**Hand-over after customer visit: wide linear guide block and rail**

The customer builds small transfer and dispensing machines. There is room for only one rail under each table, and the table overhangs sideways, so this one guide must resist tipping. They want a low, wide block running on a short rail. Their drive moves it and their stops limit it.

**Fixed by their machine**
- Bed: rail foot 33 mm wide and 140 mm long, against a shoulder. Eight ISO 4762 M4 screws, 18 mm across, 40 mm along, the first 10 mm from the end.
- Table: 17 ±0.1 mm above the bed, on a block 60 mm wide whose side stands 13.5 mm outside the rail's. Six M4 screws from above: three across at 26.5 mm, two along at 26 mm. Some tables use M3 screws from below at the outer four.

**Duty**
- 8 kN static downward; 4 kN lifting or sideways; 120 N m in roll. One at a time.
- 10,000 km at 800 N mean load, up to 1 m/s.
- At least 80 mm of travel with the rail wiped at both ends of the block.
- No more than 10 N to push it under the 800 N load.
- Moving part no more than 160 g.
- 0 to 60 °C, with dust, fine chips and some coolant mist.
- Greased by gun from whichever end can be reached.
- Fitters lift the block off the rail; it must stay complete in the hand.

**Business**
- 20,000 sets a year, at a factory cost of €25 or less.
- We have a general bearing-trade works: turning, milling, grinding, heat treatment, presswork, wire forming, plastics and rubber moulding. Outside suppliers cover drawn and rolled steel, castings, forgings, sintered parts, plating, rolling elements and fasteners.

---

Heights count from the bed, and widths from the rail's centreline.

## What one rail has to resist

1. **Roll counts as much as weight.** Balls between rail and block at 45° share 8 kN over two rows: 8000 / (2 × sin 45°) = 5.7 kN a row. A roll moment loads one upper row and the opposite lower row. Their lines of force lie 21.1 mm apart, so 120 N m also puts 120 / 0.0211 = 5.7 kN on a row.

2. **Rolling, not sliding.** A plain slide at a friction of 0.1 needs 80 N under the 800 N load, against 10 N allowed.

3. **Balls that circulate.** Balls in a cage travel half as far as the block. For 80 mm of travel over a 35 mm body the cage must be 35 + 40 = 75 mm long. At the end of travel it sticks out 40 mm, where no end seal can protect it.

## Four rows around a low ridge

4. **Four rows with two contacts each.** Two rows in pointed grooves would carry a similar load with half the balls. With the play taken out, though, each ball touches at four points and rubs, which works against drag and life. I put a row above and a row below each edge of the rail's head, 16.6 mm out, at heights of 9.5 and 6.1 mm. Upper rows take weight, lower rows take lift, and both rows of one side take side load.

5. **Balls of 2.381 mm, 14 to a loaded row.** The end balls lie on run-ins, so I count 13. At 9.6 kN each carries 9600 / (2 × sin 45° × 13) = 522 N, which I estimate at 4200 MPa. The same row load gives 6.79 kN × 21.1 mm = 143 N m in roll. Grooves have a radius of 1.24 mm, 0.52 of the ball.

6. **Height shared out.** The rail takes 9.3 mm: a 5.3 mm counterbore that sinks the 4 mm screw head, over a 4 mm floor. The body's roof takes 6 mm. The 1.7 mm between them holds a ball retainer.

## Getting the balls back inside 60 mm

7. **Return bores in the body's legs.** They are 2.7 mm, 0.32 mm over the ball. Each turn has a radius of 2.4 mm and tilts 15°, which spreads the two bores of a leg and leaves 0.9 mm of steel to the end screw's thread between them. Without the tilt, bore and thread would break into each other. A circuit is 85.1 mm long and holds 34 balls, with 4.1 mm free, less than two balls.

8. **Acetal end caps.** Each cap holds about 2 cm³. In steel the pair would add some 25 g and take the block to about 170 g, over the limit. Moulding also gives pockets, ducts and locating pins in one shot, and one tool serves both ends, which helps the cost. A separate polyamide guide forms the inner wall of each pair of turns, because a cap moulded with it could not leave the tool.

## Keeping balls in when the rail is gone

9. **A frame above, wires below.** A polyamide frame under the roof narrows the upper rows' mouths to 2.0 mm. A 1 mm spring wire narrows each lower mouth to 1.96 mm. On the rail it runs 0.2 mm clear in the round neck under the head. The frame's spine also covers the two middle table holes.

## Dirt out, grease in

10. **Thin leaning lips.** End seals follow the rail section from 2.5 mm up, and a bottom seal closes each side. All overlap the rail by 0.15 mm and bend instead of being crushed, to keep drag low. Rubber is cured onto steel cores over a bonding agent, so no seal is glued on afterwards.

11. **A port in both caps.** Nipple and plug may change places. Grease runs along a groove closed by the body's end face, then down each return guide to both turns. Two cap screws, 16 mm apart, clamp the groove's middle.

## Steel, plastic and rubber at 20,000 sets

- **Rail:** 100Cr6 drawn profile, sawn, drilled, induction hardened and ground. One section throughout saves milling its flanks.
- **Body:** 20MnCr5 milled from sawn flat bar, case hardened round the raceways and ground. A drawn profile would save chips and is the first saving to price.
- **Caps, guides, retainer:** injection moulded, with gates off the ball paths and room for their stubs.
- **Dummy rail, loose in the box:** moulded acetal, cored from below.
- **Seal plates and strips:** stamped DC01, phosphated for the rubber.
- **Seals:** moulded nitrile rubber.
- **Wires:** bent from 301 spring wire.
- **Bought:** 136 balls, four M1.6 × 10 and four M1.6 × 8 ISO 7045 screws with locking patches, an M3 nipple and an M3 plug.

## Closing the circuits in order

1. Lay the turns' balls in each cap in grease; press in the return guides.
2. Set the body on one cap and fit its two cap screws.
3. Push in the retainer and both bottom seals.
4. Fill the return bores and upper rows; screw on the other cap.
5. With the block on its side, lay a lower row and snap in its wire. Turn over and repeat.
6. Screw on the end seals; fit nipple and plug; grease.
7. Slide the block onto the rail's chamfered end; check height and drag. Pack a dummy rail with the set.

## Against the brief

- **Bed and table patterns, 60 mm width, 13.5 mm offset:** met. The outer threads have 6 mm spot faces below for M3 heads. Only 11 mm lies between flange and bed, so M3 screws go in while the block is off the bed.
- **Height 17 ±0.1 mm:** 17.0 nominal on ground faces; to be tested by gauging each set.
- **8 kN down:** raceways work out at 9.6 kN; to be tested.
- **4 kN lift or side:** to be tested. In lift the roof sees about 2000 N × 17.8 mm / 154 mm³ = 230 MPa if only the outer screws hold. At the raceways' full 9.6 kN it would be about 555 MPa, so lift is the weak direction. Before release the roof must be checked at its middle holes, notches included, against the steel's strength as hardened. Sideways, two rows carry 4000 / (2 × cos 45°) = 2.8 kN each; four M3 screws of class 12.9 clamp the table with about 15 kN, which at a friction of 0.15 holds only about 2.3 kN, a miss. Before release, tables held by M3 screws must get shoulders against both sides of the block, or the customer must accept a lower side load for them.
- **120 N m roll:** raceways work out at 143 N m; to be tested. The rail wall beside the counterbores is only about 1.4 mm thick and lies in this load path. Its stress must be calculated before release, and so must the roof's, because one lower row then carries 5.7 kN, twice its share of a 4 kN lift.
- **10,000 km at 800 N:** with an estimated dynamic rating of 5.2 kN, 50 × (5200 / 800)³ = 13,700 km with the load over the rail's centreline. An overhanging load shortens this; to be tested with their table. At 5 mm off centre the fuller upper row carries 566 + 800 × 5 / 21.1 = 756 N instead of 566 N, which leaves 13,700 × (566 / 756)³ = 5700 km, a miss. Before release the customer must say how far out the mean load acts, and whether the table can be balanced to within 1.5 mm, with any counterweight counted in the 800 N, or a shorter life will do. At 1.5 mm the fuller row carries 623 N, which leaves 10,300 km, so life tests must first confirm the 5.2 kN.
- **1 m/s:** to be tested.
- **80 mm travel:** met. 140 − 35 − 2 × 8 = 89 mm, or 88 mm clear of the end chamfers.
- **10 N push:** estimated at 1 to 5 N; to be tested.
- **160 g moving:** met, at about 145 g of the set's 440 g.
- **0 to 60 °C, dust and mist:** not shown yet; sealing to be tested. Rail and body are bare steel and rely on grease against rust, which needs a test in the customer's mist. The polyamide frame has 0.5 mm of end room for its 34.5 mm length; its growth when wet and at 60 °C must be worked out.
- **Grease from either end:** met.
- **Complete in the hand:** to be tested. Mouths of 1.96 and 2.0 mm hold the 2.381 mm balls against their own weight, but a hard knock or a pressing finger can push one past a wire, so the block should come off onto a dummy rail. Each set has one in its box, at the cost of one more part and tool. It has the rail's section, 0.1 mm smaller all round so that the balls run free, and its 60 mm take the block's 51 mm from lip to lip. The model shows the set at work, without it.
- **€25:** not costed. The drawn rail, the shared cap tool, and the moulded and stamped parts serve it. Every part, the dummy rail included, and the assembly must be priced before release.

Trade-offs I accept:
- The raceways need a true arc from a form wheel. At 9.6 kN I estimate the contact at 1.37 mm long in a 1.47 mm groove, so flats would raise the pressure sharply.
- The legs spread in lift, so the guide is less stiff that way.
- Middle table screws must reach no more than 6 mm into the body, or they hit the retainer. This stays open until the customer confirms their screw length.

design.py (build123d, millimetres) builds the pieces and their assembly, and ends with product, the parts list, where each made piece names the folder of its shop programs. Its other words: bodies: what moves as one, the first standing still; joins: how the copies of a body hold; joints: a tree, each at 0 in the pose drawn; flexible: thin and springy; order: each copy with the way it comes from, and how far; show: about six seconds of the product at work; stands: false if it is held, hung or bolted down; mounted: what a wall, door or bench holds; comes_out: pulls right out; part_of: the larger machine; carries: the load of its use; yearly: how many are made in a year; spec: the ratings, loads, sizes and flows of such a product.

FILE: design.py
"""Wide linear guide, size 17: a flanged block on four circuits of balls. Heights count from the bed."""
from math import cos, isclose, radians, sin

from build123d import *


# Rail: wide rail size 17, counterbored for ISO 4762 M4
RAIL_W, RAIL_H, RAIL_L = 33, 9.3, 140
FOOT_H, WAIST_X, RIDGE_X, RIDGE_Z = 1.8, 14.6, 16.4, 7.8
NECK_X, NECK_Z, NECK_R = 14, 6.3, 0.7  # room under the ridge for the retaining wire
RELIEF_W, RELIEF_H = 7.2, 0.4
BOLT_ACROSS, BOLT_PITCH = 18, 40
BOLT_ROWS = 4
BOLT_D, CBORE_D, CBORE_DEPTH = 4.5, 7.5, 5.3
EDGE = 0.3
RIM_BREAK = 0.15  # on the counterbores, over which the seals run

# Ball circuits: a row above and a row below each ridge of the rail
BALL_D, RACE_R, CONTACT = 2.381, 1.24, 45  # 3/32 inch balls
BALL_X, ROW_RISE = 16.6, 1.7
CROWN, CROWN_L = 0.015, 3  # ground run-in at both ends of the body's raceways
TURN_R, TURN_TILT, RETURN_D = 2.4, 15, 2.7
ROW_BALLS, BALL_PITCH, TURN_STEP = 14, 2.47, 64  # 34 loose balls a circuit, drawn spread out

# Block body: six ISO metric M4 threads for the table
BLOCK_Y = -8
BODY_W, BODY_L, TOP, UNDER = 60, 35, 17, 2.5
FLANGE_Z, FLANGE_FILLET, FLANGE_EDGE, FLANGE_CORNER = 11, 2, 0.4, 0.5
LEG_TOP_X, LEG_X, CORNER = 25.8, 24.8, 1
STRIP_X, STRIP_W, STRIP_DEPTH = 12.3, 11.8, 0.5
TABLE_ACROSS, TABLE_ALONG, TABLE_THREAD, TABLE_SINK = 53, 26, 4, 4.7
SPOT_D = 6  # spot faces under the flanges, for ISO 4762 M3 from below
CHANNEL_X, CHANNEL_Z, ROOT_R = 16.6, 11, 0.5
REBATE_X, REBATE_Z = 18, 4  # room for the bottom seals
SCREW_X, SCREW_D, SCREW_HEAD_D, SCREW_HEAD_H, RECESS_W = 22, 1.6, 3.2, 1.3, 0.4
SCREW_L, SCREW_TAPPED, SCREW_CORE, SCREW_DRILLED, SCREW_CLEAR = 10, 4.8, 1.25, 6, 1.8
CAP_SCREW_X, CAP_SCREW_Z, CAP_SCREW_L, CAP_SCREW_SUNK = 8, 12.6, 8, 1.4  # they hold the grease duct shut
PIN_Z, PIN_D, PIN_L, PIN_DRILLED = 14.3, 2, 1.5, 2  # pins that locate the caps

# End cap and what it holds
CAP_W, CAP_T, CAP_TOP, DRAFT = 49.2, 6, 16.6, 0.5
CAP_GAP, PLAY, PIN_PLAY = 0.2, 0.1, 0.12
SWELL_GAP = 0.25  # room for the long polyamide retainer to take up moisture
PORT_Z, PORT_THREAD = 13, 3  # ISO metric M3 for the grease nipple
DUCT_Z, DUCT_W, DUCT_DEPTH = 14.8, 1.1, 0.9
SCOOP_X, SCOOP_RISE, SCOOP_D, SCOOP_BACK, NOSE_BACK = 16, 1.05, 1.5, 2.6, 1.7  # the scoops' blunt tips
# x, z, width, height and depth of the corings behind the seal
CORINGS = [(8.6, 13.5, 10.8, 3.8, 4), (19.3, 14.3, 8.2, 2.2, 4), (22.2, 10.9, 2.4, 2.2, 2)]
GUIDE_R, GUIDE_L = 1.5, 8.5
PEG_X, PEG_D, PEG_L, PEG_GRIP = 0.5, 1, 2.8, 0.05
GUIDE_DUCT, OUTLET_D, OUTLET_ANGLE = 0.9, 0.7, 40
RETAINER_W, RETAINER_T, RETAINER_RIM = 31, 1.3, 3
TAB_W, TAB_T, TAB_L = 8, 0.6, 1.5
GATE_ROOM = 0.45  # for the stubs of the retainer's and the return guides' gates
SKIRT_X, SKIRT_H, SKIRT_ROOT, SKIRT_ROOM = 15.1, 0.7, 0.6, 0.6  # the bottom seal's lip and the groove behind it
CORE_X, CORE_L, CORE_W, CORE_T = 16.65, 37.6, 1.4, 0.5  # its steel strip
SLOT_X, SLOT_W, SLOT_H, SLOT_FLARE = 16.8, 2, 0.85, 6  # mouth of the cap's slot for that strip
WIRE_D, WIRE_X, WIRE_Z = 1, 14.9, 5.6
WIRE_L, WIRE_END_PLAY, GROOVE_L = 45.9, 0.1, 9.3
HOOK_L, HOOK_R, BARB_L, BARB_ANGLE = 6.8, 1.6, 1.2, 60

# End seal and nipple
SEAL_T, HEAD_CLEAR, SEAL_PORT_D = 1.6, 3.4, 4.8
WINDOW_X, WINDOW_Z, WINDOW_W, WINDOW_H = 16.2, 12, 1.6, 0.9
EYE_X, EYE_D, EYE_DEPTH = 15.9, 2.8, 0.2
PLATE_T, PLATE_INSET, PLATE_GAP, PORT_CLEAR = 0.6, 0.6, 1, 3.2
LIP_SQUEEZE, LIP_TIP, LIP_REACH, LIP_RELIEF = 0.15, 0.25, 0.4, 0.6
NIPPLE_AF, NIPPLE_HEX_L, NIPPLE_CONE_L, NIPPLE_L, NOSE_D, NIPPLE_BORE = 4, 4.6, 0.7, 5.7, 2.4, 1
NIPPLE_SHANK, CHECK_BALL_D = 6, 1.2
PLUG_L, PLUG_HEAD_D, PLUG_HEAD_H = 6, 4.5, 0.9

DYNAMIC_RATING, STATIC_RATING = 5200, 9600  # newtons

SIDES = (1, -1)
GUIDE_X = BALL_X + TURN_R * cos(radians(TURN_TILT))
MOUTH = RETURN_D / 2 - RACE_R
CORE_Z = REBATE_Z - CORE_T
STROKE = RAIL_L - BODY_L - 2 * (CAP_T + SEAL_T + LIP_REACH)
BOLTS = [(p.position.X, p.position.Y) for p in GridLocations(BOLT_ACROSS, BOLT_PITCH, 2, BOLT_ROWS)]
TABLE_HOLES = [(p.position.X, p.position.Y) for p in GridLocations(TABLE_ACROSS / 2, TABLE_ALONG, 3, 2)]
FLANGE_HOLES = [(x, y) for x, y in TABLE_HOLES if x]
SCREWS = [(side * SCREW_X, RIDGE_Z) for side in SIDES]
CAP_SCREWS = [(side * CAP_SCREW_X, CAP_SCREW_Z) for side in SIDES]
TAPPED = SCREWS + CAP_SCREWS
PINS = [(side * SCREW_X, PIN_Z) for side in SIDES]
# A leg's frame lies between its two turns; a turn's x runs from the loaded row to the return bore.
LEGS = [Pos(GUIDE_X, 0, RIDGE_Z), Pos(-GUIDE_X, 0, RIDGE_Z) * Rot(0, 180, 0)]
TURNS = [Pos(BALL_X - GUIDE_X, 0, row * ROW_RISE) * Rot(0, -row * TURN_TILT, 0) * Pos(TURN_R, 0) for row in SIDES]
CIRCUITS = [leg * turn for turns in (TURNS, TURNS[::-1]) for leg, turn in zip(LEGS, turns)]  # the upper pair, then the lower
RETURNS = [(p.X, p.Z) for p in ((circuit * Pos(TURN_R, 0)).position for circuit in CIRCUITS)]


def symmetric(*half):
    return [*half, *[(-x, z) for x, z in reversed(half)]]


def race_centres(toward):
    """Centres of the rail's (1) or the body's (-1) raceways, set off so that the balls touch at the contact angle."""
    shift = toward * (RACE_R - BALL_D / 2)
    x, rise = BALL_X + shift * cos(radians(CONTACT)), ROW_RISE + shift * sin(radians(CONTACT))
    return symmetric((x, RIDGE_Z - rise), (x, RIDGE_Z + rise))


def rail_outline(gap=0, stock=0):
    """The rail's outline, with a gap all round or with stock on its ground faces."""
    foot = RAIL_W / 2 + stock
    with BuildSketch() as outline:
        Polygon(*symmetric((foot, -stock), (foot, FOOT_H - stock), (WAIST_X, FOOT_H + RAIL_W / 2 - WAIST_X),
                           (NECK_X, NECK_Z), (RIDGE_X, NECK_Z), (RIDGE_X, RAIL_H + stock)), align=None)
        fillet(outline.vertices().filter_by(lambda v: isclose(abs(v.X), NECK_X)), NECK_R)
        if gap:
            offset(amount=gap, kind=Kind.INTERSECTION)
        with Locations(*race_centres(1)):
            Circle(RACE_R - gap - stock, mode=Mode.SUBTRACT)
    return outline.sketch


def rail_section(stock=0):
    with BuildSketch() as section:
        add(rail_outline(stock=stock))
        chamfer(section.vertices().group_by(Axis.Y)[0], EDGE + 2 * stock)
        Trapezoid(RELIEF_W + 2 * RELIEF_H, 2 * RELIEF_H, 45, mode=Mode.SUBTRACT)
    return section.sketch


def body_section():
    with BuildSketch() as section:
        Polygon(*symmetric((CHANNEL_X, CHANNEL_Z), (CHANNEL_X, REBATE_Z), (REBATE_X, REBATE_Z), (REBATE_X, UNDER),
                           (LEG_X - CORNER, UNDER), (LEG_X, UNDER + CORNER), (LEG_TOP_X, FLANGE_Z),
                           (BODY_W / 2, FLANGE_Z), (BODY_W / 2, TOP)), align=None)

        def corners(x):
            return section.vertices().filter_by(lambda v: isclose(abs(v.X), x))

        fillet(corners(LEG_TOP_X), FLANGE_FILLET)
        for x in (CHANNEL_X, REBATE_X):
            fillet(corners(x).group_by(Axis.Y)[-1], ROOT_R)
        chamfer(corners(BODY_W / 2), FLANGE_EDGE)
        with Locations(*symmetric((STRIP_X, TOP - STRIP_DEPTH))):
            RectangleRounded(STRIP_W, STRIP_W, ROOT_R, align=(Align.CENTER, Align.MIN), mode=Mode.SUBTRACT)
        with Locations(*race_centres(-1)):
            Circle(RACE_R, mode=Mode.SUBTRACT)
    return section.sketch


def cap_outline():
    with BuildSketch() as outline:
        Polygon(*symmetric((CAP_W / 2, UNDER), (CAP_W / 2, CAP_TOP)), align=None)
        chamfer(outline.vertices().group_by(Axis.Y)[0], CORNER)
        fillet(outline.vertices().group_by(Axis.Y)[-1], EDGE)
    return outline.sketch


def wire_path(length=WIRE_L, barb=BARB_L):
    x, y = WIRE_X + HOOK_L, length / 2
    half = [(WIRE_X, y), (x, y), (x + barb * cos(radians(BARB_ANGLE)), y - barb * sin(radians(BARB_ANGLE)))]
    with BuildLine() as path:
        FilletPolyline(*[(u, -v) for u, v in reversed(half)], *half, radius=HOOK_R)
    return path.wire()


def wire_groove():
    """Along a cap's scoop and across its outer face, to a pit into which the barb snaps. The seal plate shuts it in."""
    with BuildSketch() as land:
        path = wire_path(WIRE_L - WIRE_END_PLAY, HOOK_L)
        make_face([*path.edges(), Edge.make_line(path @ 0, path @ 1)])
        offset(amount=-WIRE_D / 2)
    with BuildPart() as groove:
        with BuildSketch(Plane((0, BODY_L / 2, WIRE_Z))):
            with Locations((WIRE_X - WIRE_D, -BODY_L / 2 - CAP_T)):
                Rectangle(WIRE_D + HOOK_R, CAP_T, align=Align.MIN)
                Rectangle(GROOVE_L, BARB_L + WIRE_D, align=Align.MIN)
            add(land.sketch, mode=Mode.SUBTRACT)
        extrude(amount=(WIRE_D + PIN_PLAY) / 2, both=True)
        mirror(about=Plane.YZ)
    return groove.part


def make_rail():
    with BuildPart() as rail:
        with BuildSketch(Plane.XZ):
            add(rail_section())
        extrude(amount=RAIL_L / 2, both=True)
        chamfer(rail.faces().filter_by(Axis.Y).edges(), EDGE)  # leads the seals' lips and the balls on
        with Locations(*[(x, y, RAIL_H) for x, y in BOLTS]):
            CounterBoreHole(BOLT_D / 2, CBORE_D / 2, CBORE_DEPTH)
            CounterSinkHole(BOLT_D / 2, CBORE_D / 2 + RIM_BREAK, counter_sink_angle=90)
            with Locations((0, 0, -CBORE_DEPTH)):
                CounterSinkHole(BOLT_D / 2, BOLT_D / 2 + EDGE, counter_sink_angle=90)
    return rail.part


def make_body():
    with BuildPart() as body:
        with BuildSketch(Plane.XZ):
            add(body_section())
            with Locations(*RETURNS):
                Circle(RETURN_D / 2, mode=Mode.SUBTRACT)
        extrude(amount=BODY_L / 2, both=True)
        chamfer(body.edges().filter_by(Axis.X).group_by(Axis.Z)[-1], EDGE)
        with BuildSketch() as plan:
            Rectangle(BODY_W, BODY_L)
            chamfer(plan.vertices(), FLANGE_CORNER)
        extrude(amount=TOP, mode=Mode.INTERSECT)
        with Locations(*[(x, y, TOP) for x, y in TABLE_HOLES]):
            CounterSinkHole(TABLE_THREAD / 2, TABLE_SINK / 2, counter_sink_angle=90)
        with BuildSketch(), Locations(*FLANGE_HOLES):
            Circle(SPOT_D / 2)
        extrude(amount=FLANGE_Z, mode=Mode.SUBTRACT)
        for side in SIDES:
            # Each raceway opens through its run-in, on which the balls take up their load, and a chamfer to the turn
            with Locations(*[Pos(x, side * BODY_L / 2, z) * Rot(side * 90, 0, 0) for x, z in race_centres(-1)]):
                for flare, length in ((CROWN, CROWN_L), (MOUTH, MOUTH)):
                    Cone(RACE_R + flare, RACE_R - flare, 2 * length, align=(Align.CENTER, Align.CENTER, Align.MIN), mode=Mode.SUBTRACT)
            for places, d, depth in ((TAPPED, SCREW_D, SCREW_TAPPED), (TAPPED, SCREW_CORE, SCREW_DRILLED), (PINS, PIN_D, PIN_DRILLED)):
                with BuildSketch(Plane.XZ.offset(side * BODY_L / 2)), Locations(*places):
                    Circle(d / 2)
                extrude(amount=-side * depth, mode=Mode.SUBTRACT)
    return body.part


def cap_pockets():
    """What is sunk into a cap's inner face."""
    with BuildPart() as pockets:
        # Turns, and seats for the return guides
        with Locations(*CIRCUITS):
            Torus(TURN_R, RETURN_D / 2)
            Cylinder(TURN_R, RETURN_D)
        with Locations(*LEGS):
            Cylinder(GUIDE_R + PLAY, GUIDE_L + 2 * PLAY)
            with Locations((PEG_X, 0)):
                Cylinder(PEG_D / 2, 2 * (PEG_L + EDGE), rotation=(90, 0, 0))
        # The scoops end in lands, in the raceways and beside the wires; their flanks lift the balls
        with BuildSketch(Plane.XZ), Locations((0, RIDGE_Z)), GridLocations(2 * SCOOP_X, 2 * SCOOP_RISE, 2, 2):
            Circle(SCOOP_D / 2)
        extrude(amount=SCOOP_BACK)
        with BuildSketch(Plane.XZ), Locations(*symmetric((WIRE_X + WIRE_D / 2, WIRE_Z))):
            Rectangle(2 * WIRE_D, WIRE_D + PIN_PLAY)
        extrude(amount=NOSE_BACK)
        # Grease duct from the port to both return guides
        with BuildSketch(Plane.XZ), Locations((0, DUCT_Z)):
            SlotCenterToCenter(2 * GUIDE_X, DUCT_W)
            with GridLocations(GUIDE_X, 0, 3, 1):
                Rectangle(DUCT_W, DUCT_Z - RIDGE_Z - GUIDE_L / 2, align=(Align.CENTER, Align.MAX))
        extrude(amount=DUCT_DEPTH)
        # A slot for the retainer, and flared ones for the bottom seals
        with BuildSketch(Plane.XZ), Locations((0, CHANNEL_Z - PLAY - TAB_T / 2)):
            Rectangle(TAB_W + 2 * PLAY, TAB_T + 2 * PLAY)
        extrude(amount=TAB_L + GATE_ROOM)
        with BuildSketch(Plane.XZ), Locations(*symmetric((SLOT_X, CORE_Z + CORE_T / 2))):
            RectangleRounded(SLOT_W, SLOT_H, PLAY)
        extrude(amount=TAB_L, taper=SLOT_FLARE)
    return pockets.part


def make_end_cap(port=PORT_THREAD):
    """Its face at y = 0 lies on the body."""
    with BuildPart() as cap:
        with BuildSketch(Plane.XZ):
            add(cap_outline())
            add(rail_outline(CAP_GAP), mode=Mode.SUBTRACT)
        extrude(amount=CAP_T)
        draft(cap.faces().filter_by(Axis.Y, reverse=True), Plane.XZ, DRAFT)
        add(cap_pockets(), mode=Mode.SUBTRACT)
        add(wire_groove(), mode=Mode.SUBTRACT)
        for x, z, width, height, depth in CORINGS:
            with BuildSketch(Plane.XZ.offset(CAP_T)):
                with Locations(*symmetric((x, z))):
                    RectangleRounded(width, height, ROOT_R)
                with Locations(*CAP_SCREWS):  # bosses
                    Circle(HEAD_CLEAR / 2, mode=Mode.SUBTRACT)
            extrude(amount=-depth, taper=2 * DRAFT, mode=Mode.SUBTRACT)
        with BuildSketch(Plane.XZ.offset(CAP_T)), Locations(*CAP_SCREWS):
            Circle(HEAD_CLEAR / 2 + PLAY)
        extrude(amount=-CAP_SCREW_SUNK, mode=Mode.SUBTRACT)
        with BuildSketch(Plane.XZ):
            with Locations(*TAPPED):
                Circle(SCREW_CLEAR / 2)
            with Locations((0, PORT_Z)):
                Circle(port / 2)
        extrude(amount=CAP_T, mode=Mode.SUBTRACT)
        with BuildSketch(Plane.XZ), Locations(*PINS):
            Circle((PIN_D - PIN_PLAY) / 2)
        extrude(amount=-PIN_L)
        chamfer(cap.edges().group_by(Axis.Y)[-1], EDGE)
    return cap.part


def guide_ducts():
    """Grease runs down a return guide's hollow back to its middle, and from there equally far to each turn."""
    with BuildPart() as ducts:
        Cylinder(GUIDE_DUCT / 2, GUIDE_L)
        with Locations(*[Rot(0, row * OUTLET_ANGLE - 90, 0) for row in SIDES]):
            Cylinder(OUTLET_D / 2, TURN_R, align=(Align.CENTER, Align.CENTER, Align.MIN))
    return ducts.part


def make_return_guide():
    """The inner wall of two turns. Its peg is pressed into the cap, and is off centre so that it fits one way round only."""
    with BuildPart() as guide:
        Cylinder(GUIDE_R, GUIDE_L)
        with Locations(*TURNS):
            Torus(TURN_R, RETURN_D / 2, mode=Mode.SUBTRACT)
        add(guide_ducts(), mode=Mode.SUBTRACT)
        split(bisect_by=Plane.YZ.offset(GUIDE_R - GATE_ROOM), keep=Keep.BOTTOM)  # flat for the gate
        split(bisect_by=Plane.XZ)
        with BuildSketch(Plane.XZ.offset(PEG_L)), Locations((PEG_X, 0)):
            Circle((PEG_D + PEG_GRIP) / 2)
        extrude(amount=GUIDE_DUCT - PEG_L)
        chamfer(guide.edges().sort_by(Axis.Y)[0], RIM_BREAK)
    return guide.part


def make_retainer():
    """A frame over the rail, whose hollow edges keep both upper rows in the body. Its spine covers the middle table holes."""
    length, top = BODY_L - 2 * SWELL_GAP, Plane.XY.offset(CHANNEL_Z - PLAY)
    window = (RETAINER_W - TAB_W) / 2 - RETAINER_RIM
    with BuildPart() as retainer:
        with BuildSketch(top):
            RectangleRounded(TAB_W, length + 2 * TAB_L, ROOT_R)
        extrude(amount=-TAB_T)
        chamfer(retainer.edges().group_by(Axis.Z)[0], EDGE)
        with BuildSketch(top):
            Rectangle(RETAINER_W, length)
            with GridLocations(TAB_W + window, (length - RETAINER_RIM) / 2, 2, 2):
                RectangleRounded(window, (length - 3 * RETAINER_RIM) / 2, RETAINER_RIM, mode=Mode.SUBTRACT)
        extrude(amount=-RETAINER_T)
        with BuildSketch(Plane.XZ), Locations(*symmetric((BALL_X, RIDGE_Z + ROW_RISE))):
            Circle(BALL_D / 2 + SWELL_GAP)
        extrude(amount=BODY_L / 2, both=True, mode=Mode.SUBTRACT)
    return retainer.part


def make_wire():
    path = wire_path()
    with BuildPart() as wire:
        with BuildSketch(Plane(path @ 0, z_dir=path % 0)):
            Circle(WIRE_D / 2)
        sweep(path=path)
    return wire.part


def make_seal_strip():
    """The bottom seal's steel core, whose round ends lie in the caps."""
    with BuildPart() as strip:
        with BuildSketch(Plane((CORE_X, 0, CORE_Z))):
            SlotOverall(CORE_L, CORE_W, rotation=90)
        extrude(amount=CORE_T)
    return strip.part


def make_bottom_seal():
    """Rubber from cap to cap. Its lip wipes the rail's sloping flank, which presses its back into the body's rebate."""
    tip = RAIL_W / 2 + FOOT_H - UNDER - LIP_SQUEEZE / cos(radians(45))
    root, neck = SKIRT_X + SKIRT_ROOT, UNDER + SKIRT_H
    with BuildPart() as seal:
        with BuildSketch(Plane.XZ) as section:
            Polygon((SKIRT_X, REBATE_Z), (SKIRT_X, CORE_Z), (tip, UNDER), (tip + LIP_TIP, UNDER), (root, neck),
                    (root + SKIRT_ROOM / 2, neck), (root + SKIRT_ROOM, UNDER), (REBATE_X, UNDER), (REBATE_X, REBATE_Z), align=None)
            fillet(section.vertices().group_by(Axis.X)[-1].sort_by(Axis.Y)[-1], ROOT_R)
        extrude(amount=BODY_L / 2, both=True)
        add(make_seal_strip(), mode=Mode.SUBTRACT)
    return seal.part


def plate_corners():
    inner, outer, bottom = RIDGE_X + PLATE_GAP, CAP_W / 2 - PLATE_INSET, UNDER + PLATE_INSET
    return symmetric((inner, RAIL_H + PLATE_GAP), (inner, bottom), (outer - CORNER, bottom),
                     (outer, bottom + CORNER), (outer, CAP_TOP - PLATE_INSET))


def make_seal_plate():
    """The end seal's steel core, on which the screws and the nipple bear."""
    with BuildPart() as plate:
        with BuildSketch(Plane.XZ) as blank:
            Polygon(*plate_corners(), align=None)
            fillet(blank.vertices(), ROOT_R)
            with Locations(*SCREWS):
                Circle(SCREW_CLEAR / 2, mode=Mode.SUBTRACT)
            with Locations((0, PORT_Z)):
                Circle(PORT_CLEAR / 2, mode=Mode.SUBTRACT)
        extrude(amount=PLATE_T)
    return plate.part


def lip_taper(*stations):
    """A taper round the rail, through stations of depth and gap."""
    with BuildPart() as taper:
        for depth, gap in stations:
            with BuildSketch(Plane.XZ.offset(depth)):
                add(rail_outline(gap))
        loft(ruled=True)
    return taper.part


def lip_relief():
    """The room behind the wiping lip, which leans outward and so bends away from the rail."""
    return lip_taper((0, LIP_RELIEF), (PLATE_T, LIP_RELIEF), (SEAL_T + LIP_REACH, -LIP_SQUEEZE))


def make_end_seal():
    face = Plane.XZ.offset(SEAL_T)
    with BuildPart() as seal:
        with BuildSketch(Plane.XZ):
            add(cap_outline())
        extrude(amount=SEAL_T)
        with BuildSketch(face), Locations(*symmetric((EYE_X, RIDGE_Z))):
            Circle(EYE_D / 2)
        extrude(amount=-EYE_DEPTH, mode=Mode.SUBTRACT)
        add(lip_taper((SEAL_T - EYE_DEPTH, LIP_RELIEF), (SEAL_T + LIP_REACH, LIP_TIP - LIP_SQUEEZE)))
        add(lip_relief(), mode=Mode.SUBTRACT)
        split(bisect_by=Plane.XY.offset(UNDER))
        # Openings down to the plate
        with BuildSketch(face):
            with Locations(*SCREWS):
                Circle(HEAD_CLEAR / 2)
            with Locations((0, PORT_Z)):
                Circle(SEAL_PORT_D / 2)
            with Locations(*symmetric((WINDOW_X, WINDOW_Z))):
                Rectangle(WINDOW_W, WINDOW_H)
        extrude(amount=-SEAL_T, mode=Mode.SUBTRACT)
        add(make_seal_plate(), mode=Mode.SUBTRACT)
    return seal.part


def make_nipple():
    corner = NIPPLE_AF / 2 / cos(radians(30)) - PLAY
    with BuildPart() as nipple:
        with BuildSketch(Plane.XZ) as half:
            Polygon((0, -NIPPLE_SHANK), (PORT_THREAD / 2, -NIPPLE_SHANK), (PORT_THREAD / 2, 0), (corner, 0), (corner, NIPPLE_HEX_L),
                    (NOSE_D / 2, NIPPLE_HEX_L + NIPPLE_CONE_L), (NOSE_D / 2, NIPPLE_L), (0, NIPPLE_L), align=None)
            fillet(half.vertices().group_by(Axis.Y)[-1].sort_by(Axis.X)[-1], EDGE)
        revolve(axis=Axis.Z)
        with BuildSketch():
            RegularPolygon(NIPPLE_AF / 2, 6, major_radius=False)
            Circle(NIPPLE_BORE / 2, mode=Mode.SUBTRACT)
        extrude(amount=NIPPLE_L + NIPPLE_SHANK, both=True, mode=Mode.INTERSECT)
        with Locations((0, 0, NIPPLE_L - CHECK_BALL_D / 2)):
            Sphere(CHECK_BALL_D / 2)  # the check ball on its seat, without its spring
    return nipple.part


def pan_head_screw(d, length, head_d, head_h):
    with BuildPart() as screw:
        Cylinder(head_d / 2, head_h, align=(Align.CENTER, Align.CENTER, Align.MIN))
        fillet(screw.edges().sort_by(Axis.Z)[-1], head_h / 2)
        Cylinder(d / 2, length, align=(Align.CENTER, Align.CENTER, Align.MAX))
        for plane in (Plane.XZ, Plane.YZ):  # cross recess
            with BuildSketch(plane):
                Polygon(*symmetric((RECESS_W, head_h / 3), (head_d / 4, head_h)), align=None)
            extrude(amount=RECESS_W / 2, both=True, mode=Mode.SUBTRACT)
    return screw.part


def make_screw():
    return pan_head_screw(SCREW_D, SCREW_L, SCREW_HEAD_D, SCREW_HEAD_H)


def make_cap_screw():
    return pan_head_screw(SCREW_D, CAP_SCREW_L, SCREW_HEAD_D, SCREW_HEAD_H)


def make_plug():
    return pan_head_screw(PORT_THREAD, PLUG_L, PLUG_HEAD_D, PLUG_HEAD_H)


def make_ball():
    with BuildPart() as ball:
        Sphere(BALL_D / 2)
    return ball.part


BLOCK = Pos(0, BLOCK_Y, 0)
HALVES = [BLOCK, BLOCK * Rot(0, 0, 180)]
ENDS = [half * Pos(0, -BODY_L / 2, 0) for half in HALVES]
SEALS = [end * Pos(0, -CAP_T, 0) for end in ENDS]
SEATS = [seal * Pos(0, -PLATE_T, 0) * Rot(90, 0, 0) for seal in SEALS]
IN_ROWS = [BLOCK * circuit * place * Pos(side * TURN_R, 0)
           for side in SIDES for circuit in CIRCUITS for place in GridLocations(0, BALL_PITCH, 1, ROW_BALLS)]
IN_TURNS = [circuit * Rot(0, 0, step * TURN_STEP) * Pos(0, -TURN_R) for step in (0, -1, 1) for circuit in CIRCUITS]

if __name__ == "__main__":
    cap, guide, wire, ball = make_end_cap(), make_return_guide(), make_wire(), make_ball()
    plate, seal, strip, skirt = make_seal_plate(), make_end_seal(), make_seal_strip(), make_bottom_seal()
    screw, cap_screw = make_screw(), make_cap_screw()
    assembly = Compound(children=[
        Location() * make_rail(),  # Rail-1
        BLOCK * make_body(),  # Block body-1
        BLOCK * make_retainer(),  # Upper retainer-1
        *[end * cap for end in ENDS],  # End cap
        *[end * leg * guide for end in ENDS for leg in LEGS],  # Return guide
        *[half * Pos(0, 0, WIRE_Z) * wire for half in HALVES],  # Retaining wire
        *[half * strip for half in HALVES],  # Seal strip
        *[half * skirt for half in HALVES],  # Bottom seal
        *[place * plate for place in SEALS],  # Seal plate
        *[place * seal for place in SEALS],  # End seal
        *[seat * Pos(x, z) * screw for seat in SEATS for x, z in SCREWS],  # End screw
        *[seat * Pos(x, z, -PLATE_T - CAP_SCREW_SUNK) * cap_screw for seat in SEATS for x, z in CAP_SCREWS],  # Cap screw
        SEATS[0] * Pos(0, PORT_Z) * make_nipple(),  # Grease nipple-1
        SEATS[1] * Pos(0, PORT_Z) * make_plug(),  # Port plug-1
        *[place * ball for place in IN_ROWS],  # Ball
        *[end * place * ball for end in ENDS for place in IN_TURNS],  # Ball
    ])


def copies(name, first, count):
    return [f"{name}-{first + i}" for i in range(count)]


def port_thread(length):
    return [{"male": True, "d": PORT_THREAD, "pitch": 0.5, "from": [0, 0, 0], "to": [0, 0, -length]}]


def cap_steps(n, inward):
    """The balls of a cap's turns are laid in grease, and the return guides are pressed in over them."""
    way, first = {"from": [0, inward, 0], "travel": 10}, len(IN_ROWS) + (n - 1) * len(IN_TURNS) + 1
    return [{"put": [f"End cap-{n}"]},
            *[{"put": copies("Ball", first + i, len(CIRCUITS)), **way} for i in range(0, len(IN_TURNS), len(CIRCUITS))],
            {"put": copies("Return guide", 2 * n - 1, 2), **way}]


def bonded(group, steel, rubber, way):
    # The rubber is cured onto its steel in the mould, not pushed on
    return {"group": group, "steps": [{"put": [steel]}, {"put": [rubber], "from": way, "travel": 10}]}


def lower_row_steps(n, side):
    """With the block on its side, a lower row is laid in its raceway; its wire is hooked on one cap and snapped over the other."""
    return [{"put": [copy], "path": [[-side * 12, 0, 0], [0, 0, -10]]} for copy in (*LOWER_ROWS[n - 1], f"Retaining wire-{n}")]


ROWS = [copies("Ball", first + 1, ROW_BALLS) for first in range(0, len(IN_ROWS), ROW_BALLS)]
SHUT_ROWS, LOWER_ROWS = ROWS[:-2], ROWS[-2:]
TRAVEL = [-STROKE / 2 - BLOCK_Y, STROKE / 2 - BLOCK_Y]
IN_BLOCK = {"Block body": 1, "Upper retainer": 1, "End cap": 2, "Return guide": 4, "Retaining wire": 2, "Bottom seal": 2, "Seal strip": 2,
            "Seal plate": 2, "End seal": 2, "End screw": 4, "Cap screw": 4, "Grease nipple": 1, "Port plug": 1,
            "Ball": len(IN_ROWS) + 2 * len(IN_TURNS)}

product = {
    "name": "Wide linear guide block and rail, size 17",
    "yearly": 20000,
    "pieces": {
        "Rail": {"folder": "rail", "material": "bearing steel 100Cr6", "finish": "bright steel"},
        "Block body": {"folder": "body", "material": "case-hardening steel 20MnCr5", "finish": "steel"},
        "End cap": {"folder": "end_cap", "material": "acetal (POM)", "finish": "#2c8a5e plastic"},
        "Return guide": {"folder": "return_guide", "material": "PA6", "finish": "black plastic"},
        "Upper retainer": {"folder": "retainer", "material": "PA6", "finish": "black plastic"},
        "Bottom seal": {"folder": "bottom_seal", "material": "rubber NBR", "finish": "black rubber"},
        "Seal strip": {"folder": "seal_strip", "material": "steel DC01", "finish": "blackened steel"},  # dark phosphate
        "Retaining wire": {"folder": "wire", "material": "stainless spring steel 301", "finish": "stainless steel", "flexible": True},
        "Seal plate": {"folder": "seal_plate", "material": "steel DC01", "finish": "blackened steel"},  # dark phosphate
        "End seal": {"folder": "end_seal", "material": "rubber NBR", "finish": "#9c3036 plastic"},  # red rubber
        "End screw": {"bought": "ISO7045 M1.6x10", "finish": "blackened steel"},  # with a thread-locking patch
        "Cap screw": {"bought": "ISO7045 M1.6x8", "finish": "blackened steel"},  # with a thread-locking patch
        "Port plug": {"bought": "miniature pan head screw M3x6, cross recess", "material": "cold-heading steel C10C", "finish": "blackened steel",
                      "threads": port_thread(PLUG_L)},
        "Ball": {"bought": f"BALL {BALL_D}", "material": "bearing steel 100Cr6"},
        "Grease nipple": {"bought": "straight grease nipple M3 with ball check", "material": "brass C360", "finish": "nickel", "grams": 0.8,
                          "threads": port_thread(NIPPLE_SHANK)},
    },
    "bodies": {"rail": ["Rail-1"], "block": [copy for name, count in IN_BLOCK.items() for copy in copies(name, 1, count)]},
    "joins": [*[[f"End seal-{n}", f"Seal plate-{n}", "overmould"] for n in (1, 2)],
              *[[f"Bottom seal-{n}", f"Seal strip-{n}", "overmould"] for n in (1, 2)],
              *[[guide, f"End cap-{n}", "press"] for n in (1, 2) for guide in copies("Return guide", 2 * n - 1, 2)],
              *[[f"Retaining wire-{w}", f"End cap-{n}", "snap"] for w in (1, 2) for n in (1, 2)]],
    "joints": [{"name": "travel", "type": "slide", "on": "rail", "moves": "block", "at": [0, BLOCK_Y, RIDGE_Z], "axis": [0, 1, 0],
                "range": TRAVEL, "comes_out": True}],  # the stroke with both seals on the rail; it runs off either end
    "order": [
        *[bonded(f"seal {n}", f"Seal plate-{n}", f"End seal-{n}", [0, -side, 0]) for n, side in enumerate(SIDES, 1)],
        *[bonded(f"skirt {n}", f"Seal strip-{n}", f"Bottom seal-{n}", [0, 0, 1]) for n in (1, 2)],
        {"group": "cap 2", "steps": cap_steps(2, -1)},
        *cap_steps(1, 1),
        {"put": ["Block body-1"], "from": [0, 1, 0], "travel": 10},
        {"put": copies("Cap screw", 1, 2), "from": [0, -1, 0], "travel": 15},
        *[{"put": [name], "from": [0, 1, 0], "travel": 45} for name in ("Upper retainer-1", "@skirt 1", "@skirt 2")],
        *[{"put": list(rank), "from": [0, 1, 0], "travel": 45} for rank in zip(*SHUT_ROWS)],
        {"put": ["@cap 2"], "from": [0, 1, 0], "travel": 10},
        {"put": copies("Cap screw", 3, 2), "from": [0, 1, 0], "travel": 15},
        *lower_row_steps(1, 1),
        *lower_row_steps(2, -1),
        {"put": ["@seal 1"], "from": [0, -1, 0], "travel": 10},
        {"put": [*copies("End screw", 1, 2), "Grease nipple-1"], "from": [0, -1, 0], "travel": 15},
        {"put": ["@seal 2"], "from": [0, 1, 0], "travel": 10},
        {"put": [*copies("End screw", 3, 2), "Port plug-1"], "from": [0, 1, 0], "travel": 15},
        {"put": ["Rail-1"], "from": [0, 1, 0], "travel": 95},
    ],
    "show": [{"move": {"travel": TRAVEL[1]}, "seconds": 2}, {"move": {"travel": TRAVEL[0]}, "seconds": 2.5},
             {"move": {"travel": 0}, "seconds": 1.5}],
    "carries": [{"on": ["Block body-1"], "newtons": DYNAMIC_RATING}],
    "stands": False, "mounted": ["Rail-1"], "part_of": "machine axis",
    "spec": {"size": [RAIL_L, BODY_W, TOP], "grams": 440,
             "mates": [["Rail-1", "wide rail 17 foot"], ["Block body-1", "wide flange block 17 top"], ["Block body-1", "M4"]],
             "work": [{"drive": "travel", "by": "hand", "out": "travel", "travel": STROKE}],  # in use the host machine drives it
             "loads": [{"on": "Block body-1", "newtons": STATIC_RATING, "way": way} for way in ([0, 0, -1], [0, 0, 1], [1, 0, 0])],
             # One of the four turns that the nipple feeds; the grease charge is not drawn
             "flows": [{"of": "grease", "in": (SEATS[0] * Pos(0, PORT_Z)).position,
                        "out": (ENDS[0] * CIRCUITS[2] * Pos(-GUIDE_R, 0)).position}]},
}
